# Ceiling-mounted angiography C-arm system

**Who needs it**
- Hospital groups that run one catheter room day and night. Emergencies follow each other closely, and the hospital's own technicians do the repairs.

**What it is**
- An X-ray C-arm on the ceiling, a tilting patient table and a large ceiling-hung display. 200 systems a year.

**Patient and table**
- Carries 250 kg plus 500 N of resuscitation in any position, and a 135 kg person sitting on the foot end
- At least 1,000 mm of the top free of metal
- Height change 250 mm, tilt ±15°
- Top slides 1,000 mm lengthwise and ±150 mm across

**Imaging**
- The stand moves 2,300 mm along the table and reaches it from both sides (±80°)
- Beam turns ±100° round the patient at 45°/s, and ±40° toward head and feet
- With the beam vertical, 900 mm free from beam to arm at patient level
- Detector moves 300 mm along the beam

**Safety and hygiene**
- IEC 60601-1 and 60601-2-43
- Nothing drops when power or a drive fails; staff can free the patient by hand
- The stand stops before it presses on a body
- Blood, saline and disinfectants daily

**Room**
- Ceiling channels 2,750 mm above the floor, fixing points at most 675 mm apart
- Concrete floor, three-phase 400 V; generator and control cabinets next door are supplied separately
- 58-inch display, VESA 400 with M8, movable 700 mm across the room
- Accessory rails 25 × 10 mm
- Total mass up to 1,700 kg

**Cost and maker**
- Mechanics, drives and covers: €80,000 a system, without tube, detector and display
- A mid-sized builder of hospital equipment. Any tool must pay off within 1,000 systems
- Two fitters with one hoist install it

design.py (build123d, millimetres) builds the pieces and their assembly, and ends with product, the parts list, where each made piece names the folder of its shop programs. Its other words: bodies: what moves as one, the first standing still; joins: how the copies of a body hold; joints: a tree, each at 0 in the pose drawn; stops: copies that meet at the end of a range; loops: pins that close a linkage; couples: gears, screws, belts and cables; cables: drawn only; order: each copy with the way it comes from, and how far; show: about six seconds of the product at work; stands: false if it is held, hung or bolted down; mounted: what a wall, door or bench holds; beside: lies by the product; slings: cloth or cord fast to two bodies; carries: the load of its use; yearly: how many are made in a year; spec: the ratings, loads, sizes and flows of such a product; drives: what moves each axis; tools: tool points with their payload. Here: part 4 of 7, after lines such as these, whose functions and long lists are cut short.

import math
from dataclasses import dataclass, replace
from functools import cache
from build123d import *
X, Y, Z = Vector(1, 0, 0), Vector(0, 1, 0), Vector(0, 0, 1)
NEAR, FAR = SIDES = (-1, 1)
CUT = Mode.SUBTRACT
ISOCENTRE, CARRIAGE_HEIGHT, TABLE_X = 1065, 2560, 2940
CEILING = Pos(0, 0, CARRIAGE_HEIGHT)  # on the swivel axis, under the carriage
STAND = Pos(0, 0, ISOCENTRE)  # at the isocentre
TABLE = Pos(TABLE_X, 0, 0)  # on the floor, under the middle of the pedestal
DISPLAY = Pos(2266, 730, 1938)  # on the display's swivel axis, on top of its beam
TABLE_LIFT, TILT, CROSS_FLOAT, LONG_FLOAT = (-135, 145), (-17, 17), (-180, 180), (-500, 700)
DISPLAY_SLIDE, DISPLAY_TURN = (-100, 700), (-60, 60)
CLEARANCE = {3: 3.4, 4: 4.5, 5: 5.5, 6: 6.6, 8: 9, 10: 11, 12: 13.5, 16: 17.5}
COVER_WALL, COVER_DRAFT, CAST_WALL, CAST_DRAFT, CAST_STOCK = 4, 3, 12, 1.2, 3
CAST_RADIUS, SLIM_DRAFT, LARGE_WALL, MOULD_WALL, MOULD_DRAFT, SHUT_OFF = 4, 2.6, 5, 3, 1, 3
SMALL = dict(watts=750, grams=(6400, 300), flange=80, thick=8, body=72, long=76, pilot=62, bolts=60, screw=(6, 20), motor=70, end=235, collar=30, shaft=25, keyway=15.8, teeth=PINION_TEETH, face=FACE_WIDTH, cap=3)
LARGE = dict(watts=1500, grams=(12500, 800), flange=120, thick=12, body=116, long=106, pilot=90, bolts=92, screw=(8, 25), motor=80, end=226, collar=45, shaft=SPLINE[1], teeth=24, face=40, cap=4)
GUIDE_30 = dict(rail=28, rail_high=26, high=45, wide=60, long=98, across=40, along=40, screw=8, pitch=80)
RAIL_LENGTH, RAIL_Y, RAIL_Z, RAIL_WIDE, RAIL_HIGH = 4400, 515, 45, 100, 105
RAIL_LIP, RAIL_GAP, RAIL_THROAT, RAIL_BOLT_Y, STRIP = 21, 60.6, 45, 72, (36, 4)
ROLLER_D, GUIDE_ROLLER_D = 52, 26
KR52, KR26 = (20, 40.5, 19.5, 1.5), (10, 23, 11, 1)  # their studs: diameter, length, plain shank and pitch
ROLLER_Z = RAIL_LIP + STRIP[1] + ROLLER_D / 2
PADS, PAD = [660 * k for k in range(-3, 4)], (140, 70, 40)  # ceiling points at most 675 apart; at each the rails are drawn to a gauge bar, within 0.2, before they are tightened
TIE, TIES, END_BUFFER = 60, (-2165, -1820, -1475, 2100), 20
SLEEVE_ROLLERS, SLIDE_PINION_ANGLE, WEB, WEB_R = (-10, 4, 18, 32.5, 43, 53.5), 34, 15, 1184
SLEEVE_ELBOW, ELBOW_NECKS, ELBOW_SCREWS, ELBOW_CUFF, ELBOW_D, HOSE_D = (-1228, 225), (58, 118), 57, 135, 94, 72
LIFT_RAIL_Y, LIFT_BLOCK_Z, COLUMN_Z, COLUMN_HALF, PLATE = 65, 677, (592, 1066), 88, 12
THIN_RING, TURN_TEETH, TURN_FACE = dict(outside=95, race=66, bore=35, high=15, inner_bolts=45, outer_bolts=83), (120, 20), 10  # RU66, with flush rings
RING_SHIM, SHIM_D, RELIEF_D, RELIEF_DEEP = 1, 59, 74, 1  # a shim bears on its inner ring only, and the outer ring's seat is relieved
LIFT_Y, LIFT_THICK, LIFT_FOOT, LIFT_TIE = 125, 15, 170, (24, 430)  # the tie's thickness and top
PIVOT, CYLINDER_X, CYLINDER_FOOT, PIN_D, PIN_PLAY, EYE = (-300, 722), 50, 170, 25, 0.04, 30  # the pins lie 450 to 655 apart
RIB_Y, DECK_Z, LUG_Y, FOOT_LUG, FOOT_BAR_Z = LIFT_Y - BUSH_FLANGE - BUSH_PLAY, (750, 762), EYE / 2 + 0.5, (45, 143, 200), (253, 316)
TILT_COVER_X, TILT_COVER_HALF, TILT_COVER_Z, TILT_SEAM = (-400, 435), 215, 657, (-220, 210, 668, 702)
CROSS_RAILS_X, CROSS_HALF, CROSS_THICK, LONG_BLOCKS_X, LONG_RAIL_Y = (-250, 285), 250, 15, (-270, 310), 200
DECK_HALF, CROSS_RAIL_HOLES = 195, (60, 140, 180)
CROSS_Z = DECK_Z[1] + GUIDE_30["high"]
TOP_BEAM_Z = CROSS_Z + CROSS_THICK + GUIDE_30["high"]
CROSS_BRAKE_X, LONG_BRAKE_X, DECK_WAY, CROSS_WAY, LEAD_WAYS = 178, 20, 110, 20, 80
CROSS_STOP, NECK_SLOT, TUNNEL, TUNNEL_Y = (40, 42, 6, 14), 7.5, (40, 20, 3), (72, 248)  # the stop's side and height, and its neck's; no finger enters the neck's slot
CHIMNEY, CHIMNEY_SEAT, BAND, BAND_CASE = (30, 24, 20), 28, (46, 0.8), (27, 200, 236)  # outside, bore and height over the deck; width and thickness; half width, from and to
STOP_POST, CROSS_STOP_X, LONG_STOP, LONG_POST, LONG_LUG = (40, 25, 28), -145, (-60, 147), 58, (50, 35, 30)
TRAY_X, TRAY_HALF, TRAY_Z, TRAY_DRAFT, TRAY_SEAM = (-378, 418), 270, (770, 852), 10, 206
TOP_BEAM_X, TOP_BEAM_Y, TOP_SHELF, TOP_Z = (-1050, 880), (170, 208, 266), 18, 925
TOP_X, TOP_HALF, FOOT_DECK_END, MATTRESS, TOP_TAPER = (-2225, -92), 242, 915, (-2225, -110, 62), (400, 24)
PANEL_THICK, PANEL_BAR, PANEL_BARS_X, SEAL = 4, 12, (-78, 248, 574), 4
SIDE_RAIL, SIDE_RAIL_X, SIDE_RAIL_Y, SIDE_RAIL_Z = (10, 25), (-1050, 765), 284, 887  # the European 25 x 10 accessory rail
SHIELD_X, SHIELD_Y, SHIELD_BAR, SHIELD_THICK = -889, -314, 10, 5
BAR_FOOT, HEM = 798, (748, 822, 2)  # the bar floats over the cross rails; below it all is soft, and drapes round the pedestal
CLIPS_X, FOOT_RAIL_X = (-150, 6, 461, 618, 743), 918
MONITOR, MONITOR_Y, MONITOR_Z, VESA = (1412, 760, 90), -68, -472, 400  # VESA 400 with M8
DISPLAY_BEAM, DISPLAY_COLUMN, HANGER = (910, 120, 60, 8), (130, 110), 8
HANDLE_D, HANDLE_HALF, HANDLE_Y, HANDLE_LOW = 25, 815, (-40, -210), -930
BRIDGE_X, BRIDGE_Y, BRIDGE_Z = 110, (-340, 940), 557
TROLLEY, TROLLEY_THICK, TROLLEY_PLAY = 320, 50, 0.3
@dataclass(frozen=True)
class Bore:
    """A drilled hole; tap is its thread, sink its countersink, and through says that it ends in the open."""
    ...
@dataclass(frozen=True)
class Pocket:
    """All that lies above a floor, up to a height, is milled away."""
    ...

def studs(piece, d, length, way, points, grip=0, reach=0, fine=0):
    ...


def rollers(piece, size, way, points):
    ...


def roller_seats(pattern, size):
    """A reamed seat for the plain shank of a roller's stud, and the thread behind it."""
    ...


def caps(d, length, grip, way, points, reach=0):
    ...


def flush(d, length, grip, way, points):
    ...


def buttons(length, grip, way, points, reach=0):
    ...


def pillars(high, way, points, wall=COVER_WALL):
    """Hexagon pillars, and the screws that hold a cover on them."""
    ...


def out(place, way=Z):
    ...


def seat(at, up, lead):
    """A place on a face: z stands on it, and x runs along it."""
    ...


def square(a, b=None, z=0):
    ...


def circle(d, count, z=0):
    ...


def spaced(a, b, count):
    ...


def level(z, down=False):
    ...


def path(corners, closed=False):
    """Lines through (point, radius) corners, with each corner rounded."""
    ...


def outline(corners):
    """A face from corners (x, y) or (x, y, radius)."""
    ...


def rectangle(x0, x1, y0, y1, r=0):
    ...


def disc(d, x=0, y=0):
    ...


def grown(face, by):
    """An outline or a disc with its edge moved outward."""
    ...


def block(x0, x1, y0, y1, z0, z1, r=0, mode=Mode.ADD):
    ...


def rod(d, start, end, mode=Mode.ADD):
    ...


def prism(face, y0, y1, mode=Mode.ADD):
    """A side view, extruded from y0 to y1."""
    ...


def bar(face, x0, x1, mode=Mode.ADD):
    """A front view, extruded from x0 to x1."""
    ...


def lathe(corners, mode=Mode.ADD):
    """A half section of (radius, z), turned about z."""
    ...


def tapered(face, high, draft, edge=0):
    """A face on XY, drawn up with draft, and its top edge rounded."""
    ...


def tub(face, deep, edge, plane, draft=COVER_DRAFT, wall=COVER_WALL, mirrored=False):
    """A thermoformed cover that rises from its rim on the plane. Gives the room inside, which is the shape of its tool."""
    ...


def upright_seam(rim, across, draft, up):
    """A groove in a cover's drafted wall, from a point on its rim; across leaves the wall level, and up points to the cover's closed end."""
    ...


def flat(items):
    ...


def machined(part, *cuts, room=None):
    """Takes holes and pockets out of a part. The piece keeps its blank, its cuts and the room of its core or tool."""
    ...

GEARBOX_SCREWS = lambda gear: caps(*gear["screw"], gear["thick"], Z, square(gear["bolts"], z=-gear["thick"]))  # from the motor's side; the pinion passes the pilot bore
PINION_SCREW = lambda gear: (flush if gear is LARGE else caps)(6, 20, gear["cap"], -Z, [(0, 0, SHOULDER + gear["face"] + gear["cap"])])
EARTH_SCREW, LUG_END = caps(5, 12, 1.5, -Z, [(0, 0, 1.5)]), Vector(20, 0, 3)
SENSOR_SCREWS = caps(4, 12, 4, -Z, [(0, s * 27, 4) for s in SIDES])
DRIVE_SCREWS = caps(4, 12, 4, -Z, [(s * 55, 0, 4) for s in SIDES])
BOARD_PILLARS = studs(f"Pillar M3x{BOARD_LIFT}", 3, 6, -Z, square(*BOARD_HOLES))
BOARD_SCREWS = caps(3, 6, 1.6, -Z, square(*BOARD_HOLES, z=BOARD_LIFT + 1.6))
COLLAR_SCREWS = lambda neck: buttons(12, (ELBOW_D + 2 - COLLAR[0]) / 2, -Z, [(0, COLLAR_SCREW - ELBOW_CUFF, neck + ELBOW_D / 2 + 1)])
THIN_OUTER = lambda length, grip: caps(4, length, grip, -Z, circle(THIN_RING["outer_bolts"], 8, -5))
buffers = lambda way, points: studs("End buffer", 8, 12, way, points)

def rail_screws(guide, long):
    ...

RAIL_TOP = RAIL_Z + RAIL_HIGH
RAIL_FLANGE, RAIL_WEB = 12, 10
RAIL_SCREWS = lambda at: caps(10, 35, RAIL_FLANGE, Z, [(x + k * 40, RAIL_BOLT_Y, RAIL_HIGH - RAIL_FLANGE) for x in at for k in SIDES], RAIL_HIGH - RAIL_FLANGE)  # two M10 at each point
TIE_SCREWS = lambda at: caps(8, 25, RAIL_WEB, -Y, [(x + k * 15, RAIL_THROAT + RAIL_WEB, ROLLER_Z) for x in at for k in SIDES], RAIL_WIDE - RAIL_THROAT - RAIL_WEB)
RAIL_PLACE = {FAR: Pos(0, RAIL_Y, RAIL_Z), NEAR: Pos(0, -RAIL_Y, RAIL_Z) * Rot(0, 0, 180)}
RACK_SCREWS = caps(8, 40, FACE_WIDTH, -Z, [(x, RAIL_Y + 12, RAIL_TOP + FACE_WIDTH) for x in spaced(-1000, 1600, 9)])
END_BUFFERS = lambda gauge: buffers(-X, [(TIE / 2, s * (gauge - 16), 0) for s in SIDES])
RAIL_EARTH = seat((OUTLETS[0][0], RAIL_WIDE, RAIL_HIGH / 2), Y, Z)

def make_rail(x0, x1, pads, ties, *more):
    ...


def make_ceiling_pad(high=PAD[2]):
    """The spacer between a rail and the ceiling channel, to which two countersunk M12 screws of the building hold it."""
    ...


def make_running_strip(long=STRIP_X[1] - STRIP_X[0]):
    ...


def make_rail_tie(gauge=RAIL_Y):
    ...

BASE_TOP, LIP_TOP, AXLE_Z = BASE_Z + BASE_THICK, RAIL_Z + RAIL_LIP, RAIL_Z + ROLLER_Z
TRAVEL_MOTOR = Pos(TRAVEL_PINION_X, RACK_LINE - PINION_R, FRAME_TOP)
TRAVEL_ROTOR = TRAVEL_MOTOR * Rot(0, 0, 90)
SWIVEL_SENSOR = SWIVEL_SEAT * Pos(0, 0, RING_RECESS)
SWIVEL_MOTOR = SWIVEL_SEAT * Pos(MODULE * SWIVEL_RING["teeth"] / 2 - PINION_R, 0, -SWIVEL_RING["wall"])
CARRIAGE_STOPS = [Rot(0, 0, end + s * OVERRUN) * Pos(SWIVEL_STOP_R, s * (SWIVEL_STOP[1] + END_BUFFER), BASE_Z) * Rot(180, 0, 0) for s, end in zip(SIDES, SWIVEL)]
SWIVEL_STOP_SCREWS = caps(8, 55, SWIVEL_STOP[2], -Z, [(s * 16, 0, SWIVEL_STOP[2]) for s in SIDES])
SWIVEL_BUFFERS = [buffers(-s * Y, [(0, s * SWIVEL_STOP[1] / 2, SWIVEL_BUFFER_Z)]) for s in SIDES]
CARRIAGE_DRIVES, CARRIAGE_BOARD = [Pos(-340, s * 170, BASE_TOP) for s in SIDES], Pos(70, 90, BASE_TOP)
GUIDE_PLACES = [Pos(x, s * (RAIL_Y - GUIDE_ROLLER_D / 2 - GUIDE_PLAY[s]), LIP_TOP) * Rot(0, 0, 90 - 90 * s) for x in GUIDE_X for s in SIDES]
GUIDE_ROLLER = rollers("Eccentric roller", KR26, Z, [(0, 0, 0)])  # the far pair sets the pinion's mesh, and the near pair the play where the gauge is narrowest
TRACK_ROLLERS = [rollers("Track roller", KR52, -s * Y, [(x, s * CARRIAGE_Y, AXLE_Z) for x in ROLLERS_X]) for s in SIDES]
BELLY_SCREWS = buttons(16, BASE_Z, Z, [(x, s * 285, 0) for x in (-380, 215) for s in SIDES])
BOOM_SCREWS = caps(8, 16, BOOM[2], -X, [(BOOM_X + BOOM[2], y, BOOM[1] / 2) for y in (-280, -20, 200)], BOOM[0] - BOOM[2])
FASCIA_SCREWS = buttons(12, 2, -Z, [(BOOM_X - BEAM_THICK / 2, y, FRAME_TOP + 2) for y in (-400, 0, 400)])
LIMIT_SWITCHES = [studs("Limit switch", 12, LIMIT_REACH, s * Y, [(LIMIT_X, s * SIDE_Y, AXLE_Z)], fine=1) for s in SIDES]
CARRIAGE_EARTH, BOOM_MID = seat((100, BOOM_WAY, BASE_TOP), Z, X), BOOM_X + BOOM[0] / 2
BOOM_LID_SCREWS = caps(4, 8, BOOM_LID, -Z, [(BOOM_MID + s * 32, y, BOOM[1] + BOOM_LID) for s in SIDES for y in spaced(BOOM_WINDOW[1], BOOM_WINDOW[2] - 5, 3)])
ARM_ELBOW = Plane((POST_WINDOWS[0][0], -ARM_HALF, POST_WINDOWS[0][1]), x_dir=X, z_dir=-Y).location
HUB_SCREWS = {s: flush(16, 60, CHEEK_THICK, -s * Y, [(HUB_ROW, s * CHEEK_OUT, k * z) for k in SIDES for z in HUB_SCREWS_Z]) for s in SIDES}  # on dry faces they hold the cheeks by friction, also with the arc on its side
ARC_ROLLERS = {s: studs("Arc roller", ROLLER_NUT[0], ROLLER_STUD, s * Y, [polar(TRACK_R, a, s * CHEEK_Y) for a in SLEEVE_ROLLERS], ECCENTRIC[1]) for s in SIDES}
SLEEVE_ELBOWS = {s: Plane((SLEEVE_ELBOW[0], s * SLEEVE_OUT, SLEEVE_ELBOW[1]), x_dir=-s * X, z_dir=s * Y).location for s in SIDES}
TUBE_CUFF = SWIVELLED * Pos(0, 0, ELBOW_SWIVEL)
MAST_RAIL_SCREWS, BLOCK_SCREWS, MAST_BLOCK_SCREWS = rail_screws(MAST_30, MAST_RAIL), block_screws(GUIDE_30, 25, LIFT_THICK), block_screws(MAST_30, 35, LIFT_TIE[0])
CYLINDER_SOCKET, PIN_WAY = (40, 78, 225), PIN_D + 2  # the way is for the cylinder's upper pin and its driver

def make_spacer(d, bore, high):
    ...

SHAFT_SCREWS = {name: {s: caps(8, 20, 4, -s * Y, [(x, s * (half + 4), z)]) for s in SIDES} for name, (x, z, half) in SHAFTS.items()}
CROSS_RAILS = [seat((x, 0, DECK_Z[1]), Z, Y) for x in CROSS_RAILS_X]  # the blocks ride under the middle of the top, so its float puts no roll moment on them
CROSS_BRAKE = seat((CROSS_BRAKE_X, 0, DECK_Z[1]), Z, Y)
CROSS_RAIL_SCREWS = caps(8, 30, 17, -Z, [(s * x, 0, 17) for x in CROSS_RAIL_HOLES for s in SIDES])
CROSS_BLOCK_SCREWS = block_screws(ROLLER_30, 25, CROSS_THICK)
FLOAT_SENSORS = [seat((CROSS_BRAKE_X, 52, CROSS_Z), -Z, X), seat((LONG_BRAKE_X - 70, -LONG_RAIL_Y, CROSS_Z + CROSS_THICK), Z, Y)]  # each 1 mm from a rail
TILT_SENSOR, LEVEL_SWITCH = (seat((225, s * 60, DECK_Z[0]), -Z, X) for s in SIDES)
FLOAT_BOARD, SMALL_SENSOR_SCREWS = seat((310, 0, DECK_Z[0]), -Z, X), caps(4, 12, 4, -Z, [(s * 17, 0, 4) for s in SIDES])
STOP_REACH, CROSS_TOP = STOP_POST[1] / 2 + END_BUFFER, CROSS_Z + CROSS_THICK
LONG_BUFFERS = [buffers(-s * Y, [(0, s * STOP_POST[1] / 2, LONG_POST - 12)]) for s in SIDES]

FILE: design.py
CROSS_BUFFERS = [buffers(-s * Y, [(0, s * CROSS_STOP[0] / 2, (CROSS_STOP[1] + CROSS_STOP[3]) / 2)]) for s in SIDES]
STOP_POSTS = [Pos(CROSS_STOP_X, s * (CROSS_STOP[0] / 2 + END_BUFFER + STOP_POST[1] / 2) - end, CROSS_Z - STOP_POST[2]) for s, end in zip(SIDES, CROSS_FLOAT[::-1])]
TRAY_FLOOR, ALL_RAILS_X, BAND_PLACE = TRAY_Z[0] + COVER_WALL, (*CROSS_RAILS_X, CROSS_BRAKE_X), Pos(DECK_WAY, 0, 0)
CASE_SCREWS = caps(5, 25, CROSS_THICK, -Z, square(28, 444, CROSS_TOP)).on(BAND_PLACE)
LONG_POST_PLACE = Pos(*LONG_STOP, CROSS_TOP) * Rot(0, 0, -90)
LONG_LUGS = [Pos(LONG_STOP[0] + s * (STOP_REACH + LONG_LUG[0] / 2) - end, TOP_BEAM_Y[0], TOP_BEAM_Z + TOP_SHELF / 2) for s, end in zip(SIDES, LONG_FLOAT[::-1])]
LUG_SCREWS = caps(8, 50, LONG_LUG[1], Y, [(s * 13, -LONG_LUG[1], 0) for s in SIDES])
LONG_BLOCKS, LONG_BRAKES = ([seat((x, s * LONG_RAIL_Y, TOP_BEAM_Z), -Z, X) for x in xs for s in SIDES] for xs in (LONG_BLOCKS_X, [LONG_BRAKE_X]))
LONG_RAIL = TOP_BEAM_X[1] - TOP_BEAM_X[0]
LONG_RAILS = {s: seat((sum(TOP_BEAM_X) / 2, s * LONG_RAIL_Y, TOP_BEAM_Z), -Z, X) for s in SIDES}
LONG_RAIL_SCREWS = rail_screws(GUIDE_30, LONG_RAIL)
DECK_EARTH, TOP_EARTH = seat((100, -90, DECK_Z[0]), -Z, X), seat((60, -TOP_BEAM_Y[0], TOP_BEAM_Z + TOP_SHELF / 2), Y, -X)
HARNESS_RING, HARNESS_DROP = 20, 20
HARNESS_RINGS = [seat((x, -TOP_BEAM_Y[0], TOP_BEAM_Z + TOP_SHELF / 2), Y, X) for x in (-60, 290, 640)]
HARNESS_STUD = studs("Harness ring", 5, 8, -Z, [(0, 0, 0)])
FRAME_POSTS = [(x, s * 60) for x in (-372, 385) for s in SIDES]
FRAME_SCREWS = buttons(12, COVER_WALL, Z, [(x, y, TILT_COVER_Z) for x, y in FRAME_POSTS])
POST_SCREWS = flush(5, 20, DECK_Z[1] - DECK_Z[0], -Z, [(x, y, DECK_Z[1]) for x, y in FRAME_POSTS])
TILT_COVER_SCREWS = buttons(12, COVER_WALL, -Z, [(x, s * 140, DECK_Z[1] + COVER_WALL) for x in (-292, 327) for s in SIDES])
TRAY_POSTS = [(x, s * 160) for x in (-100, 232) for s in SIDES]
TRAY_SCREWS = buttons(12, COVER_WALL, Z, [(x, y, TRAY_Z[0]) for x, y in TRAY_POSTS])
TRAY_POST_SCREWS = caps(5, 25, CROSS_THICK, -Z, [(x, y, CROSS_TOP) for x, y in TRAY_POSTS])
TOP_SCREWS = flush(8, 55, TOP_Z - TOP_BEAM_Z - TOP_SHELF, -Z, [(x, s * 186, TOP_Z) for x in spaced(-990, -140, 4) for s in SIDES])
FOOT_DECK_SCREWS = flush(4, 12, COVER_WALL, -Z, [(x, s * 237, TOP_Z) for x in spaced(-40, 840, 3) for s in SIDES])
RAIL_POSTS = {s: flush(6, 40, SIDE_RAIL_Y + SIDE_RAIL[0] - TOP_BEAM_Y[2], -s * Y, [(x, s * (SIDE_RAIL_Y + SIDE_RAIL[0]), SIDE_RAIL_Z) for x in spaced(-1000, 715, 8)]) for s in SIDES}
END_TIE_X, TOP_WALL_Z = (TOP_BEAM_X[1], TOP_BEAM_X[1] + 20), TOP_Z - COVER_WALL
PANEL_Z, PANEL_HALF, SHELF_TOP = TOP_WALL_Z - PANEL_THICK, TOP_BEAM_Y[1] - 1, TOP_BEAM_Z + TOP_SHELF
DECK_PANEL_SCREWS = lambda xs: flush(4, 45, TOP_WALL_Z - SHELF_TOP, -Z, [(x, s * 186, TOP_WALL_Z) for x in xs for s in SIDES])
END_TIE_SCREWS = caps(8, 40, 20, -X, [(END_TIE_X[1], s * y, TOP_BEAM_Z + 9) for y in (182, 250) for s in SIDES])
FOOT_RAIL_SCREWS = flush(6, 40, FOOT_RAIL_X + SIDE_RAIL[0] - END_TIE_X[1], -X, [(FOOT_RAIL_X + SIDE_RAIL[0], s * 140, SIDE_RAIL_Z) for s in SIDES])
CLAMP_KNOB = studs("Clamp knob", 8, SHIELD_BAR - SHIELD_Y - SIDE_RAIL_Y - SIDE_RAIL[0], Y, [(SHIELD_X, SHIELD_Y - SHIELD_BAR, SIDE_RAIL_Z)], grip=SHIELD_BAR)
SHIELD_FRONT = SHIELD_Y - SHIELD_BAR
BAR_SCREWS = caps(6, 20, SHIELD_BAR, Y, [(SHIELD_X + s * 45, SHIELD_FRONT, SIDE_RAIL_Z) for s in SIDES])
HEM_SCREWS = lambda xs: buttons(16, SHIELD_THICK + HEM[2], Y, [(x, SHIELD_FRONT - SHIELD_THICK - HEM[2], (BAR_FOOT + HEM[1]) / 2) for x in xs])
STRIP_SCREWS, APRON_SCREWS = HEM_SCREWS((-930, -825)), HEM_SCREWS(spaced(-1700, -1010, 4))
FLAP_PILLARS = pillars(16, Y, [(x, SHIELD_FRONT, 836) for x in (-1700, -1230)], SHIELD_THICK)
FLAP_Y = SHIELD_FRONT - 16


def make_deck():
    thick = DECK_Z[1] - DECK_Z[0]
    with BuildPart() as part:
        block(-385, 410, -DECK_HALF, DECK_HALF, *DECK_Z, r=120)
        tapped_through = [*(CROSS_RAIL_SCREWS.on(p) for p in (*CROSS_RAILS, CROSS_BRAKE)), *(SMALL_SENSOR_SCREWS.on(p) for p in (TILT_SENSOR, LEVEL_SWITCH)), EARTH_SCREW.on(DECK_EARTH), TILT_COVER_SCREWS]
        return machined(part, POST_SCREWS.holes(), [screws.taps(thick) for screws in tapped_through], BOARD_PILLARS.on(FLOAT_BOARD).taps(), Bore(Vector(DECK_WAY, 0, DECK_Z[1]), -Z, CHIMNEY_SEAT, thick, ream=True))


def make_chimney():
    """Leads the cables through the deck and the tray's floor; its mouth, at z = 0, stands over all that is spilt."""
    r, bore, high, long, tight = CHIMNEY[0] / 2, CHIMNEY[1] / 2, CHIMNEY[2], CHIMNEY[2] + DECK_Z[1] - DECK_Z[0], CHIMNEY_SEAT / 2 + 0.05
    with BuildPart() as part:
        lathe([(bore + 1.5, 0), (r - 0.5, 0), (r, 0.5), (r, high), (tight, high), (tight, long - 0.5), (tight - 0.5, long), (bore + 1, long), (bore, long - 1), (bore, 1.5)])
    return part.part


def make_small_sensor():
    with BuildPart() as part:
        block(-22, 22, -10, 10, 0, 4, r=3)
        block(-12, 12, -10, 10, 0, GUIDE_30["high"] - GUIDE_30["rail_high"] - 1, r=2)
        return machined(part, SMALL_SENSOR_SCREWS.holes())


def make_stop_post():
    wide, thick, high = STOP_POST
    with BuildPart() as part:
        block(-wide / 2, wide / 2, -thick / 2, thick / 2, 0, high)
    return part.part


def make_cross_stop():
    """Only its thin neck passes the tray's floor."""
    wide, high, neck, low = CROSS_STOP
    with BuildPart() as part:
        block(-wide / 2, wide / 2, -wide / 2, wide / 2, 0, high)
        sides = [Pocket("side of the neck", level(low) * rectangle(s * neck / 2, s * wide, -wide, wide), -Z, low + 1) for s in SIDES]
        return machined(part, sides, CROSS_BUFFERS[0].taps(wide))


def make_long_post():
    wide, thick, _ = STOP_POST
    with BuildPart() as part:
        block(-wide / 2, wide / 2, -thick / 2, thick / 2, 0, LONG_POST)
        return machined(part, LONG_BUFFERS[0].taps(thick))


def make_long_lug():
    wide, deep, high = LONG_LUG
    with BuildPart() as part:
        block(-wide / 2, wide / 2, -deep, 0, 8 - high, 8)
        return machined(part, LUG_SCREWS.holes())


def make_rib():
    x, z = PIVOT
    with BuildPart() as part:
        prism(outline([(x - 30, DECK_Z[0]), (x - 30, z - 34, 25), (CYLINDER_X + 40, z - 40, 40), (340, DECK_Z[0] - 22), (340, DECK_Z[0])]), 0, LIFT_THICK)
        return machined(part, Bore(Vector(x, 0, z), Y, 30, LIFT_THICK, ream=True), Bore(Vector(CYLINDER_X, 0, z), Y, PIN_WAY, LIFT_THICK))


def make_post(high):
    with BuildPart() as part:
        rod(12, (0, 0, 0), (0, 0, high))
        return machined(part, [Bore(Z * z, way, 5, 11, tap=True, through=False) for z, way in ((0, Z), (high, -Z))])


def make_frame_post():
    return make_post(DECK_Z[0] - TILT_COVER_Z - COVER_WALL)


def make_tray_post():
    return make_post(CROSS_Z - TRAY_FLOOR)


RAIL_WAY, STOP_WAY = TUNNEL[0] / 2 - TUNNEL[2], CROSS_STOP[0] / 2 + 2


def tilt_plan():
    return rectangle(*TILT_COVER_X, -TILT_COVER_HALF, TILT_COVER_HALF, 140)


def make_bellows_frame():
    x0, x1, low, high = TILT_SEAM
    with BuildPart() as part:
        room = tub(grown(tilt_plan(), 2), high - 1 - TILT_COVER_Z, 9, level(high - 1, down=True), draft=SLIM_DRAFT)
        return machined(part, Pocket("opening", level(TILT_COVER_Z - 0.5) * rectangle(-355, 360, -175, 175, 60), Z, 5),
                        [Pocket("step of the seam", level(low) * rectangle(x0, x1, s * 190, s * 250), Z, 40) for s in SIDES], FRAME_SCREWS.holes(), room=room)


def make_tilt_cover():
    x0, x1, low, high = TILT_SEAM
    top = DECK_Z[1] + COVER_WALL
    with BuildPart() as part:
        room = tub(grown(tilt_plan(), 1), top - low - 2, 14, level(low + 2), draft=SLIM_DRAFT)
        steps = [Pocket("step of the seam", level(high + 1) * rectangle(a, b, -260, 260), -Z, 40) for a, b in ((-450, x0 + 2), (x1 - 2, 480))]
        windows = [Pocket("window for the stop or the cables", level(DECK_Z[1] - 1) * rectangle(x - half, x + half, -half, half, 6.5), Z, COVER_WALL + 2) for x, half in ((CROSS_STOP_X, STOP_WAY + 1), (DECK_WAY, CHIMNEY[0] / 2 + 2))]
        ways = [Pocket("way for a cross rail", level(DECK_Z[1] - 1) * rectangle(x - RAIL_WAY, x + RAIL_WAY, -260, 260), Z, COVER_WALL + 2) for x in ALL_RAILS_X]
        seams = [upright_seam(Vector(x + s, 0, low + 2), s * X, SLIM_DRAFT, Z) for x, s in zip(TILT_COVER_X, SIDES)]
        return machined(part, steps, windows, ways, seams, TILT_COVER_SCREWS.holes(), room=room)


def make_cross_plate():
    """Whole and of steel, so that both cross guides share the twist of a patient far out."""
    with BuildPart() as part:
        with BuildSketch(level(CROSS_Z)):
            add(rectangle(-325, 365, -CROSS_HALF, CROSS_HALF, 60))
            add([disc(50, CROSS_WAY), *(disc(20, CROSS_BRAKE_X, s * LEAD_WAYS) for s in SIDES)], mode=CUT)
        extrude(amount=CROSS_THICK)
        return machined(part, [CROSS_BLOCK_SCREWS.on(p).holes() for p in CROSS_RAILS], [BLOCK_SCREWS.on(p).holes() for p in (CROSS_BRAKE, *LONG_BLOCKS, *LONG_BRAKES)],
                        TRAY_POST_SCREWS.holes(), CASE_SCREWS.holes(), [SMALL_SENSOR_SCREWS.on(p).taps(CROSS_THICK) for p in FLOAT_SENSORS])


def make_float_tray():
    """Where it floats out past the tilt cover, its floor has no opening for a finger: tunnels close the rails' ways, and a rolling band the cables' slot."""
    (low, high), travel, chimney, neck = TRAY_Z, CROSS_FLOAT[1], CHIMNEY[0] / 2 + 2, CROSS_FLOAT[1] + STOP_WAY
    with BuildPart() as part:
        room = tub(rectangle(*TRAY_X, -TRAY_HALF, TRAY_HALF, 90), high - low, 8, level(high, down=True), draft=TRAY_DRAFT)
        windows = [*((x, 34, TUNNEL_Y[0]) for x in CROSS_RAILS_X), (CROSS_BRAKE_X, 34, 41), (CROSS_STOP_X, STOP_WAY + 1, STOP_WAY + 1), (DECK_WAY, chimney, travel + chimney + 1)]
        slots = [Pocket("window", level(TRAY_FLOOR + 1) * rectangle(x - a, x + a, -b, b, 6.5), -Z, COVER_WALL + 2) for x, a, b in windows]
        slots += [Pocket("slot for the stop's neck", level(TRAY_FLOOR + 1) * rectangle(CROSS_STOP_X - NECK_SLOT / 2, CROSS_STOP_X + NECK_SLOT / 2, -neck - 2, neck + 2, 3.5), -Z, COVER_WALL + 2)]
        slots += [Pocket("way for a cross rail", level(TRAY_FLOOR + TUNNEL[1] - TUNNEL[2]) * rectangle(x - RAIL_WAY, x + RAIL_WAY, -300, 300), -Z, 22) for x in ALL_RAILS_X]
        notches = [Pocket("way for a long rail", level(TOP_BEAM_Z - GUIDE_30["rail_high"] - 3) * rectangle(-450, 480, s * 180, s * 236), Z, 20) for s in SIDES]
        seams = [upright_seam(Vector(TRAY_SEAM, s * TRAY_HALF, high), s * Y, TRAY_DRAFT, -Z) for s in SIDES]
        return machined(part, slots, notches, seams, TRAY_SCREWS.holes(), room=room)


def make_rail_tunnel():
    wide, high, wall = TUNNEL
    with BuildPart() as part:
        prism(rectangle(-wide / 2, wide / 2, 0, high), *TUNNEL_Y)
        prism(rectangle(-RAIL_WAY, RAIL_WAY, -1, high - wall), *TUNNEL_Y, CUT)
    return part.part


def make_band_case():
    """Two spring drums that wind the halves of the band, and between them two lips that keep its edges down."""
    (half, start, end), (wide, thick) = BAND_CASE, BAND
    with BuildPart() as part:
        for s in SIDES:
            block(-half, half, s * start, s * end, TRAY_FLOOR, CROSS_Z)
            block(s * (CHIMNEY[0] / 2 + 1), s * half, -start, start, TRAY_FLOOR, TRAY_FLOOR + 3)
        block(-wide / 2 - 0.5, wide / 2 + 0.5, -start, start, TRAY_FLOOR, TRAY_FLOOR + thick + 0.4, mode=CUT)
        return machined(part, CASE_SCREWS.on(BAND_PLACE.inverse()).taps())


def make_slot_band():
    """Its eye stays on the chimney, and its two halves run in and out of their cases."""
    with BuildPart() as part:
        with BuildSketch(level(TRAY_FLOOR)):
            Rectangle(BAND[0], 2 * BAND_CASE[1])
        extrude(amount=BAND[1])
        rod(CHIMNEY[0] + 1.6, Z * TRAY_FLOOR, Z * (TRAY_FLOOR + 6))
        rod(CHIMNEY[0], Z * TRAY_FLOOR, Z * (TRAY_FLOOR + 6), CUT)
    return part.part


# ---------------------------------------------------------------- Tabletop and its accessories


def top_beam_section(s):
    (inner, step, outer), z = TOP_BEAM_Y, TOP_BEAM_Z
    return outline([(s * c[0], *c[1:]) for c in ((inner, z, 1), (outer, z, 3), (outer, TOP_WALL_Z, 3), (step, TOP_WALL_Z, 1), (step, z + TOP_SHELF, 1), (inner, z + TOP_SHELF, 1))])


def make_top_beam(s):
    own = lambda holes: [h for h in holes if h.at.Y * s > 0]
    with BuildPart() as part:
        bar(top_beam_section(s), *TOP_BEAM_X)
        inside = [[LUG_SCREWS.on(p).taps() for p in LONG_LUGS], [HARNESS_STUD.on(p).taps() for p in HARNESS_RINGS], EARTH_SCREW.on(TOP_EARTH).taps()]
        return machined(part, LONG_RAIL_SCREWS.on(LONG_RAILS[s]).taps(TOP_SHELF), RAIL_POSTS[s].taps(), own(flat([TOP_SCREWS.taps(TOP_SHELF), END_TIE_SCREWS.taps(), FOOT_DECK_SCREWS.taps(), DECK_PANEL_SCREWS(PANEL_BARS_X).taps(), inside])))


def make_end_tie():
    with BuildPart() as part:
        bar(rectangle(-262, 262, TOP_BEAM_Z, PANEL_Z, 4), *END_TIE_X)
        return machined(part, END_TIE_SCREWS.holes(), FOOT_RAIL_SCREWS.taps(20))


def make_tabletop():
    """Carbon skins on a foam core, with bushes for its screws; it thins toward the head."""
    (x0, x1), low = TOP_X, TOP_BEAM_Z + TOP_SHELF
    step, tail = TOP_BEAM_X[0] - 10, TOP_BEAM_Y[1] - 2
    half = [(x0, TOP_HALF, 60), (step, TOP_HALF, 5), (step, tail, 12), (x1, tail, 0)]
    with BuildPart() as part:
        extrude(level(low) * outline([*half, *((x, -y, r) for x, y, r in half[::-1])]), TOP_Z - low, dir=Z)
        prism(outline([(x0, low), (x0 + TOP_TAPER[0], low), (x0, low + TOP_TAPER[1])]), -TOP_HALF, TOP_HALF, CUT)
        return machined(part, TOP_SCREWS.holes())


def make_foot_deck():
    with BuildPart() as part:
        room = tub(rectangle(TOP_X[1] - 100, FOOT_DECK_END, -277, 277, 40), 20, 8, level(TOP_Z - 20))
        block(-400, TOP_X[1] + SEAL, -300, 300, 880, 950, mode=CUT)
        return machined(part, FOOT_DECK_SCREWS.holes(), room=room)


def make_deck_panel():
    """Carries whoever sits on the foot deck to three bars and the end tie."""
    with BuildPart() as part:
        block(TOP_X[1] + SEAL, END_TIE_X[1] - 2, -PANEL_HALF, PANEL_HALF, PANEL_Z, TOP_WALL_Z, r=2)
        return machined(part, DECK_PANEL_SCREWS(PANEL_BARS_X).holes(0, PANEL_THICK))


def make_panel_bar():
    with BuildPart() as part:
        block(-PANEL_BAR / 2, PANEL_BAR / 2, -PANEL_HALF, PANEL_HALF, SHELF_TOP, PANEL_Z)
        return machined(part, DECK_PANEL_SCREWS([0]).holes(PANEL_THICK))


def make_joint_seal():
    """Fills the joint round the tabletop's tail, so that what is spilt runs off outside the beams."""
    x, (_, step, outer) = TOP_X[1], TOP_BEAM_Y
    with BuildPart() as part:
        block(x, x + SEAL, 3 - outer, outer - 3, TOP_WALL_Z, TOP_Z)
        block(x, x + SEAL, -step, step, PANEL_Z - 2, TOP_WALL_Z)
        for s in SIDES:
            block(TOP_BEAM_X[0] + 5, x, s * (step - 2), s * step, PANEL_Z - 2, TOP_WALL_Z)
    return part.part


def make_mattress():
    x0, x1, high = MATTRESS
    with BuildPart() as part:
        add(Pos(0, 0, TOP_Z) * tapered(outline([(x0, -TOP_HALF, 60), (x1, -TOP_HALF, 200), (x1, TOP_HALF, 200), (x0, TOP_HALF, 60)]), high, 2, 20))
    return part.part


def make_side_rail():
    with BuildPart() as part:
        block(*SIDE_RAIL_X, SIDE_RAIL_Y, SIDE_RAIL_Y + SIDE_RAIL[0], SIDE_RAIL_Z - SIDE_RAIL[1] / 2, SIDE_RAIL_Z + SIDE_RAIL[1] / 2)
        return machined(part, RAIL_POSTS[FAR].holes(0, SIDE_RAIL[0]))


def make_foot_rail():
    with BuildPart() as part:
        block(FOOT_RAIL_X, FOOT_RAIL_X + SIDE_RAIL[0], -250, 250, SIDE_RAIL_Z - SIDE_RAIL[1] / 2, SIDE_RAIL_Z + SIDE_RAIL[1] / 2)
        return machined(part, FOOT_RAIL_SCREWS.holes(0, SIDE_RAIL[0]))


def jaw_section(deep, high):
    """Grips the near accessory rail from the outside, with a lip behind each of its edges."""
    inner, outer, z, half = -SIDE_RAIL_Y, -SIDE_RAIL_Y - SIDE_RAIL[0], SIDE_RAIL_Z, SIDE_RAIL[1] / 2
    upper = [(outer - deep, high, 2), (inner + 4, high, 1), (inner + 4, half - 4), (inner, half - 4), (inner, half), (outer - 0.3, half)]
    return outline([*((c[0], z + c[1], *c[2:]) for c in upper), *((c[0], z - c[1], *c[2:]) for c in upper[::-1])])


def make_rail_clamp():
    deep = -SHIELD_Y - SIDE_RAIL_Y - SIDE_RAIL[0]
    with BuildPart() as part:
        bar(jaw_section(deep, 21), SHIELD_X - 60, SHIELD_X + 60)
        return machined(part, BAR_SCREWS.taps(deep - 0.3), CLAMP_KNOB.taps(deep - 0.3))


def make_clamp_knob():
    with BuildPart() as part:
        rod(8, (0, 0, -CLAMP_KNOB.length), (0, 0, 6))
        rod(20, (0, 0, 6), (0, 0, 18))
        rod(52, (0, 0, 18), (0, 0, 34))
        with PolarLocations(31, 6):
            with Locations((0, 0, 26)):
                Cylinder(9, 16, mode=CUT)
    return part.part


def make_shield_bar():
    shape = [(-1750, BAR_FOOT, 8), (-791, BAR_FOOT, 8), (-791, 865, 8), (SHIELD_X + 60, 865), (SHIELD_X + 60, 908, 6), (SHIELD_X - 60, 908, 6), (SHIELD_X - 60, 865), (-1750, 850, 8)]
    with BuildPart() as part:
        prism(outline(shape), SHIELD_FRONT, SHIELD_Y)
        return machined(part, BAR_SCREWS.holes(), CLAMP_KNOB.holes(), STRIP_SCREWS.taps(SHIELD_BAR), APRON_SCREWS.taps(SHIELD_BAR), FLAP_PILLARS[0].taps(SHIELD_BAR))


def make_curtain(x0, x1, foot, screws):
    """Hangs from the bar's outer face by its doubled hem."""
    y = SHIELD_FRONT - SHIELD_THICK
    with BuildPart() as part:
        prism(outline([(x0, foot, 38), (x1, foot, 38), (x1, HEM[1], 8), (x0, HEM[1], 8)]), y, SHIELD_FRONT)
        prism(outline([(x0, HEM[0]), (x1, HEM[0]), (x1, HEM[1], 8), (x0, HEM[1], 8)]), y - HEM[2], y)
        return machined(part, screws.holes())


def make_shield_strip():
    return make_curtain(-965, -791, 202, STRIP_SCREWS)


def make_shield_apron():
    return make_curtain(-1745, -969, 240, APRON_SCREWS)


def make_shield_flap():
    with BuildPart() as part:
        prism(rectangle(-1812, -1165, 468, 905, 38), FLAP_Y - SHIELD_THICK, FLAP_Y)
        return machined(part, FLAP_PILLARS[1].holes())


def make_flap_batten():
    with BuildPart() as part:
        prism(rectangle(-1765, -1205, 638, 656, 8), FLAP_Y - SHIELD_THICK - 5, FLAP_Y - SHIELD_THICK)
    return part.part


def make_cable_clip():
    y = -SIDE_RAIL_Y - SIDE_RAIL[0]
    with BuildPart() as part:
        bar(jaw_section(4, 16), -6, 6)
        rod(18, (-6, y - 9, SIDE_RAIL_Z - 18), (6, y - 9, SIDE_RAIL_Z - 18))
        rod(10, (-6, y - 10, SIDE_RAIL_Z - 19), (6, y - 10, SIDE_RAIL_Z - 19), CUT)
    return part.part


CONTROL_X, SCREEN_X, SCREEN_SIZE, SCREEN_FOOT, SCREEN_LEAN = (-730, -240), 122, (272, 218), (-362, 1034), 52
SCREEN_PLACE = Pos(SCREEN_X, *SCREEN_FOOT) * Rot(SCREEN_LEAN, 0, 0)

def make_control_module():
    """Joysticks, float release, pan handle and the stop button."""
    x0, x1 = CONTROL_X
    with BuildPart() as part:
        bar(jaw_section(14, 18), x0 + 120, x1 - 120)
        bar(outline([(-300, 880, 4), (-395, 886, 8), (-395, 904, 8), (-300, 914, 4)]), x0, x1 + 55)
        for x in spaced(x0 + 45, x1 - 20, 6):
            rod(12, (x, -345, 900), (x, -345, 932))
            rod(30, (x, -345, 930), (x, -345, 944))
        block(x0 + 85, x0 + 140, -335, -305, 905, 966, r=8)
    return part.part


def make_control_guard():
    x0, x1 = CONTROL_X
    with BuildPart() as part:
        prism(outline([(x0, 884), (x0, 936, 8), (x1 - 30, 936, 8), (x1 - 30, 884), (x1 - 60, 884), (x1 - 60, 922, 4), (x0 + 30, 922, 4), (x0 + 30, 884)]), -405, -395)
    return part.part


def make_screen_arm():
    x, (wide, high) = 235, SCREEN_SIZE
    with BuildPart() as part:
        bar(jaw_section(30, 20), x - 30, x + 30)
        rod(46, (x, -345, 845), (x, -345, 885))
        bar(outline([(-358, 880), (-330, 880), (-310, 915), (-308, 960, 20), (-330, 1002), (-372, 1002), (-338, 950, 20)]), x - 16, x + 16)
        block(SCREEN_X - wide / 2 + 8, x + 20, -376, -322, 1000, 1020, r=10)
        with Locations(SCREEN_PLACE * Pos(0, high / 2 - 12, -20)):
            Box(wide - 8, high + 16, 20)
        with Locations(SCREEN_PLACE * Pos(wide / 2 + 20, high / 2 - 20, -26)):
            Box(70, 90, 8)
    return part.part


def make_touch_screen():
    with BuildPart() as part:
        block(-SCREEN_SIZE[0] / 2, SCREEN_SIZE[0] / 2, 0, SCREEN_SIZE[1], -10, 0, r=14)
    return part.part


def make_remote():
    x = SCREEN_SIZE[0] / 2 + 8
    with BuildPart() as part:
        block(x, x + 54, -5, 205, -22, 0, r=16)
        fillet(part.edges().group_by(Axis.Z)[-1], 5)
        with Locations((x + 27, 125, 0)):
            with GridLocations(18, 26, 2, 5):
                Cylinder(5, 2)
    return part.part


def make_patient_box():
    """The patient monitor's input box, on the far rail."""
    with BuildPart() as part:
        bar(jaw_section(10, 18), -60, 60)
        block(-135, 135, -375, -302, 870, 992, r=10)
        fillet(part.edges().group_by(Axis.Z)[-1], 6)
    return part.part


def make_foot_switch():
    with BuildPart() as part:
        bar(outline([(-90, 0), (90, 0), (90, 62, 10), (45, 62, 10), (20, 20, 10), (-90, 14, 4)]), -152, 152)
        block(-152, 152, -90, 90, 0, 70, r=18, mode=Mode.INTERSECT)
        block(-28, 28, -75, 30, 10, 52, r=8)
        for s in SIDES:
            bar(outline([(-82, 12), (10, 12), (10, 30, 3), (-82, 24, 3)]), s * 84 - 48, s * 84 + 48)  # pedals
        sweep(Plane((-32, 70, 55)) * disc(5), path([(Vector(x, 70, z), r) for x, z, r in ((-32, 55, 0), (-32, 92, 8), (32, 92, 8), (32, 55, 0))]))
    return part.part


# ---------------------------------------------------------------- Display

BRIDGE = {s: Pos(s * BRIDGE_X, 0, BRIDGE_Z) * Rot(0, 0, -s * 90) for s in SIDES}
BRIDGE_MID, BRIDGE_LONG = sum(BRIDGE_Y) / 2, BRIDGE_Y[1] - BRIDGE_Y[0]
BRIDGE_RAILS = {s: Pos(0, BRIDGE_MID, 0) * BRIDGE[s] for s in SIDES}
BRIDGE_POINTS = [s * 330 for s in SIDES]
BRIDGE_TIES = [s * ((DISPLAY_SLIDE[1] - DISPLAY_SLIDE[0] + TROLLEY + TIE) / 2 + END_BUFFER) for s in SIDES]
BRIDGE_PAD = CARRIAGE_HEIGHT + RAIL_TOP + PAD[2] - DISPLAY.position.Z - BRIDGE_Z - RAIL_HIGH
TROLLEY_Z, TROLLEY_HALF = BRIDGE_Z + RAIL_LIP, BRIDGE_X - 1
TROLLEY_ROLLERS = [rollers("Track roller", KR52, -s * X, [(s * TROLLEY_HALF, k * 90, BRIDGE_Z + ROLLER_Z) for k in SIDES]) for s in SIDES]
TROLLEY_GUIDES = rollers("Guide roller", KR26, Z, square(2 * (BRIDGE_X - GUIDE_ROLLER_D / 2 - TROLLEY_PLAY), 280, TROLLEY_Z))
COLUMN_PORTS, COLUMN_FOOT = (DISPLAY_COLUMN[0] - 32, DISPLAY_COLUMN[1] - 32), RING_SHIM + THIN_RING["high"]
TROLLEY_SCREWS = caps(10, 70, TROLLEY_THICK, -Z, square(*COLUMN_PORTS, TROLLEY_Z + TROLLEY_THICK))
COLUMN_FOOT_SCREWS = flush(10, 35, PLATE, Z, square(*COLUMN_PORTS, COLUMN_FOOT))
DISPLAY_RING = Pos(0, 0, RING_SHIM) * Rot(180, 0, 0)  # its inner ring stands on a shim on the beam
DISPLAY_RING_SCREWS = THIN_OUTER(20, 10).on(DISPLAY_RING)
DISPLAY_BEAM_SCREWS = caps(4, 16, DISPLAY_BEAM[3], Z, circle(THIN_RING["inner_bolts"], 8, -DISPLAY_BEAM[3]), DISPLAY_BEAM[2] - DISPLAY_BEAM[3])
CATCH_D, CATCH_Z = 16, -DISPLAY_BEAM[2] - 1  # a cap 1 mm under the beam catches the display if the bearing or its screws fail
CATCH_SCREW = caps(8, 90, COLUMN_FOOT - CATCH_Z + 4, Z, [(0, 0, CATCH_Z - 4)])
FOOT_R, DRAG_R, DRAG, BEAM_CORNER, CROWN = 96, 84, (30, 50, 32), 12, (250, 104, 54)
DRAG_BLOCKS = [Pos(1 - BRIDGE_X, 90, TROLLEY_Z - DRAG[2]), Pos(DRAG_R + 1, 0, 0)]  # under the trolley, and on the beam
DRAG_SCREWS = [caps(8, length, DRAG[2], way, [(DRAG[0] / 2, s * 16, z) for s in SIDES]) for length, way, z in ((45, Z, 0), (40, -Z, DRAG[2]))]
DRAG_PLUNGER = studs("Drag plunger", 12, DRAG[0] + 1, -X, [(DRAG[0], 0, COLUMN_FOOT + PLATE / 2)])
DISPLAY_EARTH = seat((-60, DISPLAY_BEAM[1] / 2, -DISPLAY_BEAM[2] / 2), Y, -Z)
HANGER_Y = -DISPLAY_BEAM[1] / 2
HANGER_SCREWS = caps(8, 20, HANGER, Y, [(s * VESA / 2, HANGER_Y - HANGER, z) for s in SIDES for z in (-18, -42)])
VESA_SCREWS = caps(8, 20, HANGER, -Y, [(s * VESA / 2, HANGER_Y, MONITOR_Z + k * VESA / 2) for s in SIDES for k in SIDES])
HOSE_RING, HOSE_RING_DROP = studs("Hose ring", 8, 12, Z, [(-530, RAIL_BOLT_Y, 0)]), 62
RECEIVER = (0, -DISPLAY_BEAM[2] / 2 + 6)
CROWN_PILLARS = pillars(CROWN[2] - COVER_WALL, -Z, square(320, 70))


def make_bridge_rail():
    return make_rail(-BRIDGE_LONG / 2, BRIDGE_LONG / 2, BRIDGE_POINTS, BRIDGE_TIES, HOSE_RING.taps(RAIL_FLANGE))


def make_bridge_tie():
    return make_rail_tie(BRIDGE_X)


def make_bridge_pad():
    return make_ceiling_pad(BRIDGE_PAD)


def make_bridge_strip():
    return make_running_strip(2 * BRIDGE_TIES[1] - TIE - 10)


def make_trolley():
    with BuildPart() as part:
        block(-TROLLEY_HALF, TROLLEY_HALF, -TROLLEY / 2, TROLLEY / 2, TROLLEY_Z, TROLLEY_Z + TROLLEY_THICK)
        return machined(part, [roller_seats(r, KR52) for r in TROLLEY_ROLLERS], roller_seats(TROLLEY_GUIDES, KR26), TROLLEY_SCREWS.holes(), DRAG_SCREWS[0].on(DRAG_BLOCKS[0]).taps())


def make_drag_block():
    """Holds the plunger whose friction keeps the display where it is put; on the beam it is also the swivel's stop."""
    long, wide, high = DRAG
    with BuildPart() as part:
        block(0, long, -wide / 2, wide / 2, 0, high)
        return machined(part, DRAG_SCREWS[0].holes(), DRAG_PLUNGER.taps(long))


def make_drag_plunger():
    with BuildPart() as part:
        lathe([(0, -DRAG_PLUNGER.length), (3, -DRAG_PLUNGER.length, 1), (3, -28), (6, -28), (6, 0), (0, 0)])
    return part.part


def column_section():
    (a, b), (p, q) = (v / 2 for v in DISPLAY_COLUMN), (v / 2 - 11 for v in COLUMN_PORTS)
    quarter = [(a - 5, q, 3), (p, q, 6), (p, b - 5, 3)]
    hollow = [(i * x, k * y, r) for i, k, way in ((1, 1, 1), (-1, 1, -1), (-1, -1, 1), (1, -1, -1)) for x, y, r in quarter[::way]]
    return Face(rectangle(-a, a, -b, b, 14).outer_wire(), [outline(hollow).outer_wire()])


def make_display_column():
    with BuildPart() as part:
        extrude(level(COLUMN_FOOT + PLATE) * column_section(), TROLLEY_Z - COLUMN_FOOT - PLATE, dir=Z)
        return machined(part, TROLLEY_SCREWS.taps(), COLUMN_FOOT_SCREWS.taps())


def make_column_foot():
    """The drag block runs in its notch, and stops at the notch's ends."""
    apex = X * (-DRAG[1] / 2 / math.sin(math.radians(DISPLAY_TURN[1])))
    ends = [apex + (X * 3 * FOOT_R).rotate(Axis.Z, a) for a in DISPLAY_TURN]
    with BuildPart() as part:
        with BuildSketch(level(COLUMN_FOOT)):
            Circle(FOOT_R)
            add(outline([(p.X, p.Y) for p in (apex, *ends)]), mode=CUT)
            Circle(DRAG_R)
        extrude(amount=PLATE)
        relief = Pocket("relief for the inner ring", level(COLUMN_FOOT + RELIEF_DEEP) * (disc(RELIEF_D) - disc(CATCH_D + 8)).faces()[0], -Z, RELIEF_DEEP + 1)
        return machined(part, relief, COLUMN_FOOT_SCREWS.holes(), DISPLAY_RING_SCREWS.taps(PLATE), CATCH_SCREW.taps(PLATE))


def make_catch_sleeve():
    return make_spacer(CATCH_D, CLEARANCE[8], COLUMN_FOOT - CATCH_Z)


def make_display_beam():
    long, wide, high, wall = DISPLAY_BEAM
    with BuildPart() as part:
        bar(rectangle(-wide / 2, wide / 2, -high, 0, BEAM_CORNER), -long / 2, long / 2)
        bar(rectangle(wall - wide / 2, wide / 2 - wall, wall - high, -wall, BEAM_CORNER - wall), -long / 2, long / 2, CUT)
        return machined(part, DISPLAY_BEAM_SCREWS.access(wall), DISPLAY_BEAM_SCREWS.holes(), Bore(Z * -high, Z, CATCH_D + 2, high),
                        HANGER_SCREWS.taps(wall), CROWN_PILLARS[0].taps(wall), DRAG_SCREWS[1].on(DRAG_BLOCKS[1]).taps(wall), EARTH_SCREW.on(DISPLAY_EARTH).taps(wall))


def make_beam_plug():
    _, wide, high, wall = DISPLAY_BEAM
    bore = rectangle(wall - wide / 2, wide / 2 - wall, wall - high / 2, high / 2 - wall, BEAM_CORNER - wall)
    with BuildPart() as part:
        block(-wide / 2, wide / 2, -high / 2, high / 2, 0, 3, r=BEAM_CORNER)
        extrude(grown(bore, -1.5), 16, dir=-Z)
        for z in (-5, -10, -15):
            extrude(level(z) * grown(bore, 0.04), 1, dir=-Z)  # fins, as the tube bends them back
        extrude(grown(bore, -3.5), 16, dir=-Z, mode=CUT)
    return part.part


def make_crown():
    """Half of the cover round the display's swivel."""
    long, half, high = CROWN
    with BuildPart() as part:
        room = tub(rectangle(-40, long, -half, half, 20), high - 0.5, 8, level(0.5))
        block(-100, 0.2, -200, 200, -10, 100, mode=CUT)
        return machined(part, Pocket("opening for the column", level(high - COVER_WALL - 0.5) * disc(164), Z, 5), [h for h in CROWN_PILLARS[1].holes() if h.at.X > 0], room=room)


def make_column_collar():
    """Closes the crown's opening round the column."""
    a, b = (v / 2 + 0.1 for v in DISPLAY_COLUMN)
    with BuildPart() as part:
        with BuildSketch(level(CROWN[2] + 1)):
            Circle(88)
            add(rectangle(-a, a, -b, b, 14), mode=CUT)
        extrude(amount=6)
    return part.part


def make_remote_receiver():
    with BuildPart() as part:
        prism(rectangle(RECEIVER[0] - 10, RECEIVER[0] + 10, RECEIVER[1] - 12, RECEIVER[1] + 12, 2), HANGER_Y - 5, HANGER_Y)
    return part.part


def make_hanger():
    with BuildPart() as part:
        prism(rectangle(-25, 25, MONITOR_Z - VESA / 2 - 25, -3, 6), HANGER_Y - HANGER, HANGER_Y)
        return machined(part, [h for s in (HANGER_SCREWS, VESA_SCREWS) for h in s.on(Pos(-VESA / 2, 0, 0)).holes() if abs(h.at.X) < 1])


def make_monitor():
    wide, high, deep = MONITOR
    face = MONITOR_Y - deep
    with BuildPart() as part:
        prism(rectangle(-wide / 2, wide / 2, MONITOR_Z - high / 2, MONITOR_Z + high / 2, 36), face, MONITOR_Y)
        fillet(part.edges().group_by(Axis.Y)[0], 10)
        prism(picture(), face, face + 3, CUT)
        return machined(part, VESA_SCREWS.taps())


def picture():
    return rectangle(-635, 635, MONITOR_Z - 335, MONITOR_Z + 325)


def make_monitor_glass():
    with BuildPart() as part:
        prism(picture(), MONITOR_Y - MONITOR[2] + 0.5, MONITOR_Y - MONITOR[2] + 3)
    return part.part


TUBE_WALL, HANDLE_BEND, GRIP_D, GRIP_BEND = 3, 75, 18, 36


def handle_corners():
    (rear, ahead), z = HANDLE_Y, HANDLE_D / 2
    right = [(330, rear, z), (HANDLE_HALF, rear, z), (HANDLE_HALF, rear, HANDLE_LOW + 20), (HANDLE_HALF - 45, ahead, HANDLE_LOW)]
    return [Vector(p) for p in (*right, *((-x, y, z) for x, y, z in right[::-1]))]


def grip_corners():
    x, y = HANDLE_HALF - HANDLE_D / 2, HANDLE_Y[0]
    return [Vector(p) for p in ((x, y, -200), (x - 72, y, -200), (x - 72, y, -765), (x, y, -765))]


def bent_tube(corners, d, radius):
    line = path([(p, radius if 0 < k < len(corners) - 1 else 0) for k, p in enumerate(corners)])
    with BuildSketch(Plane(corners[0], z_dir=corners[1] - corners[0])) as section:
        Circle(d / 2)
        Circle(d / 2 - TUBE_WALL, mode=CUT)
    sweep(section.sketch, line)


def make_handle_frame():
    with BuildPart() as part:
        bent_tube(handle_corners(), HANDLE_D, HANDLE_BEND)
    return part.part


def make_side_grip():
    with BuildPart() as part:
        bent_tube(grip_corners(), GRIP_D, GRIP_BEND)
    return part.part


# ---------------------------------------------------------------- Links, fasteners and order of assembly

BODIES, FASTENERS = {}, {}


def copies(piece, count, first=1):
    return [f"{piece}-{k}" for k in range(first, first + count)]


def put(body, names, way=None, travel=200, **more):
    """A step of the assembly; it also enters the copies in their link. A name without a number is a piece's only copy."""
    names = [n if n[0] == "@" or n[-1].isdigit() and "-" in n else f"{n}-1" for n in flat([names])]
    for link, name in zip(body if isinstance(body, tuple) else [body] * len(names), names):
        if name[0] != "@":
            BODIES.setdefault(link, []).append(name)
    return {"put": names, **({"from": [round(v, 4) for v in way], "travel": travel} if way is not None else {}), **more}


def fasten(body, frame, *patterns):
    """The steps that drive in screws or studs."""
    steps = []
    for pattern in flat(patterns):
        placed, places = pattern.on(frame), FASTENERS.setdefault(pattern.piece, [])
        names = copies(pattern.piece, len(pattern.points), len(places) + 1)
        places += [Plane(p, z_dir=-placed.way).location for p in placed.points]
        steps.append(put(body, names, -placed.way, pattern.length + pattern.reach + 12))
    return steps


def group(name, *steps):
    return {"group": name, "steps": flat(steps)}


def fit(name, way, travel):
    return put(None, f"@{name}", way, travel)


def gearmotor(axis, body, frame, place, gear=SMALL):
    return [put((body, f"{axis.lower()} rotor"), [f"{axis} gearmotor", f"{axis} gearmotor shaft"], -out(place), 110), fasten(body, frame, GEARBOX_SCREWS(gear).on(place))]


def pinion(axis, number, frame, place, gear=SMALL):
    rotor, (wheel, cap) = f"{axis.lower()} rotor", ("Propeller pinion", "Propeller cap") if gear is LARGE else ("Drive pinion", "Pinion cap")
    return [put(rotor, f"{wheel}-{number}", out(place), 60), put(rotor, f"{cap}-{number}", out(place), 30), fasten(rotor, frame, PINION_SCREW(gear).on(place))]


def earth(body, frame, place):
    lugs = FASTENERS.setdefault("Earth lug", [])
    lugs.append(frame * place)
    return [put(body, f"Earth lug-{len(lugs)}", out(place), 20), fasten(body, frame, EARTH_SCREW.on(place))]


def board(name, body, frame, place):
    return [fasten(body, frame, BOARD_PILLARS.on(place)), put(body, name, out(place), 40), fasten(body, frame, BOARD_SCREWS.on(place))]


def electronics(body, frame, drives, place, number):
    """Two servo drives and their brake board."""
    return [put(body, copies("Servo drive", 2, 2 * number - 1), out(drives[0]), 70), fasten(body, frame, [DRIVE_SCREWS.on(p) for p in drives]), board(f"Brake board-{number}", body, frame, place)]


def small_sensor(name, body, place):
    return [put(body, name, out(place), 30), fasten(body, TABLE, SMALL_SENSOR_SCREWS.on(place))]


def collar(number, body, place, neck):
    return [put(body, f"Hose collar-{number}", out(place, -Y), 50), fasten(body, STAND, COLLAR_SCREWS(neck).on(place))]


def cheek(s):
    first = 1 + len(SLEEVE_ROLLERS) * (s == NEAR)
    return [group(f"{HAND[s].lower()} cheek", put("sleeve", f"{HAND[s]} cheek"), fasten("sleeve", STAND, ARC_ROLLERS[s]), put("sleeve", copies("Eccentric nut", len(SLEEVE_ROLLERS), first), s * Y, 30)),
            fit(f"{HAND[s].lower()} cheek", s * Y, 100), fasten("sleeve", STAND, HUB_SCREWS[s])]


def sensor(number, body, frame, place):
    return [put(body, f"Angle sensor-{number}", out(place), 80), fasten(body, frame, SENSOR_SCREWS.on(place))]


def shaft(name, piece, body, first_cap, *then):
    """A pin and its two caps; then is the caps' way in, where the frame shuts them in."""
    cap = lambda s: put(body, f"Shaft cap-{first_cap + (s > 0)}", path=[[0, s * (10 if then else 200), 0], *then])
    return [put(body, piece, -Y, 320), [[cap(s), fasten(body, TABLE, SHAFT_SCREWS[name][s])] for s in SIDES]]


HAND = {NEAR: "Near", FAR: "Far"}
HOSE_ENDS = [("L arm", ARM_ELBOW, ELBOW_NECKS[1]), *(("sleeve", SLEEVE_ELBOWS[s], neck) for s, neck in zip(SIDES, ELBOW_NECKS)), ("tube elbow", TUBE_CUFF, ELBOW_NECKS[0])]
ORDER = flat([
    put("frame", copies("Ceiling pad", 14)), put("frame", copies("Ceiling outlet", 2), -Z),
    put("frame", "Near rail", -Z), fasten("frame", CEILING, RAIL_SCREWS(PADS).on(RAIL_PLACE[NEAR])),
    group("far rail", put("frame", "Far rail"), put("frame", "Travel rack", Z, 100), fasten("frame", CEILING, RACK_SCREWS)), fit("far rail", -Z, 200), fasten("frame", CEILING, RAIL_SCREWS(PADS).on(RAIL_PLACE[FAR])),
    put("frame", copies("Running strip", 2), Y, 100), put("frame", copies("Running strip", 2, 3), -Y, 100), put("frame", "Limit cam-1", Y, 100), put("frame", "Limit cam-2", -Y, 100),
    earth("frame", CEILING * RAIL_PLACE[FAR], RAIL_EARTH),
    [put("frame", f"Rail tie-{k}", -X, 900) for k in (3, 2, 1)],
    [fasten("frame", CEILING, TIE_SCREWS([s * x for x in TIES[:3]]).on(RAIL_PLACE[s])) for s in SIDES],
    fasten("frame", CEILING, END_BUFFERS(RAIL_Y).on(Pos(TIES[2], 0, AXLE_Z))),
    group("carriage",
          put("carriage", "Carriage base"), put("carriage", "Cross beam-1", -X), put("carriage", "Cross beam-2", X), put("carriage", copies("Carriage side", 2), Z),
          put("carriage", copies("Guide post", 4), Z), put("carriage", "Motor plate", Z),
          fasten("carriage", CEILING, TRACK_ROLLERS, [GUIDE_ROLLER.on(p) for p in GUIDE_PLACES], LIMIT_SWITCHES), put("carriage", copies("Guide nut", 4), Z, 50),
          [put("carriage", copies(piece, 2, 2 + s), -s * Y, 40) for s in SIDES for piece in ("Roller spacer", "Roller nut")],
          gearmotor("Swivel", "carriage", CEILING, SWIVEL_MOTOR), pinion("Swivel", 2, CEILING, SWIVEL_MOTOR),
          put("carriage", copies("Swivel stop", 2), -Z, 60), fasten("carriage", CEILING, [[SWIVEL_STOP_SCREWS.on(p), pad.on(p)] for p, pad in zip(CARRIAGE_STOPS, SWIVEL_BUFFERS)]),
          sensor(1, "carriage", CEILING, SWIVEL_SENSOR), electronics("carriage", CEILING, CARRIAGE_DRIVES, CARRIAGE_BOARD, 1), earth("carriage", CEILING, CARRIAGE_EARTH),
          group("boom", put("carriage", "Hose boom"), put("carriage", copies("Grommet", 3), -X, 20), put("carriage", copies("Hose cuff", 2), -Z, 20),
                put("carriage", "Boom lid", Z, 30), fasten("carriage", CEILING, BOOM_LID_SCREWS)), fit("boom", X, 200), fasten("carriage", CEILING, BOOM_SCREWS),
          put("carriage", "Fascia", Z), fasten("carriage", CEILING, FASCIA_SCREWS)),
    fit("carriage", X, 2800),
    group("travel drive", put(("carriage", "travel rotor"), ["Travel gearmotor", "Travel gearmotor shaft"]), pinion("Travel", 1, CEILING, TRAVEL_ROTOR)),
    fit("travel drive", -Z, 250), fasten("carriage", CEILING, GEARBOX_SCREWS(SMALL).on(TRAVEL_MOTOR)), put("carriage", "Belly cover", -Z), fasten("carriage", CEILING, BELLY_SCREWS),
    group("front tie", put("frame", "Rail tie-4"), fasten("frame", CEILING, END_BUFFERS(RAIL_Y).on(Pos(TIES[3], 0, AXLE_Z) * Rot(0, 0, 180)))), fit("front tie", X, 200),
    [fasten("frame", CEILING, TIE_SCREWS([s * TIES[3]]).on(RAIL_PLACE[s])) for s in SIDES],
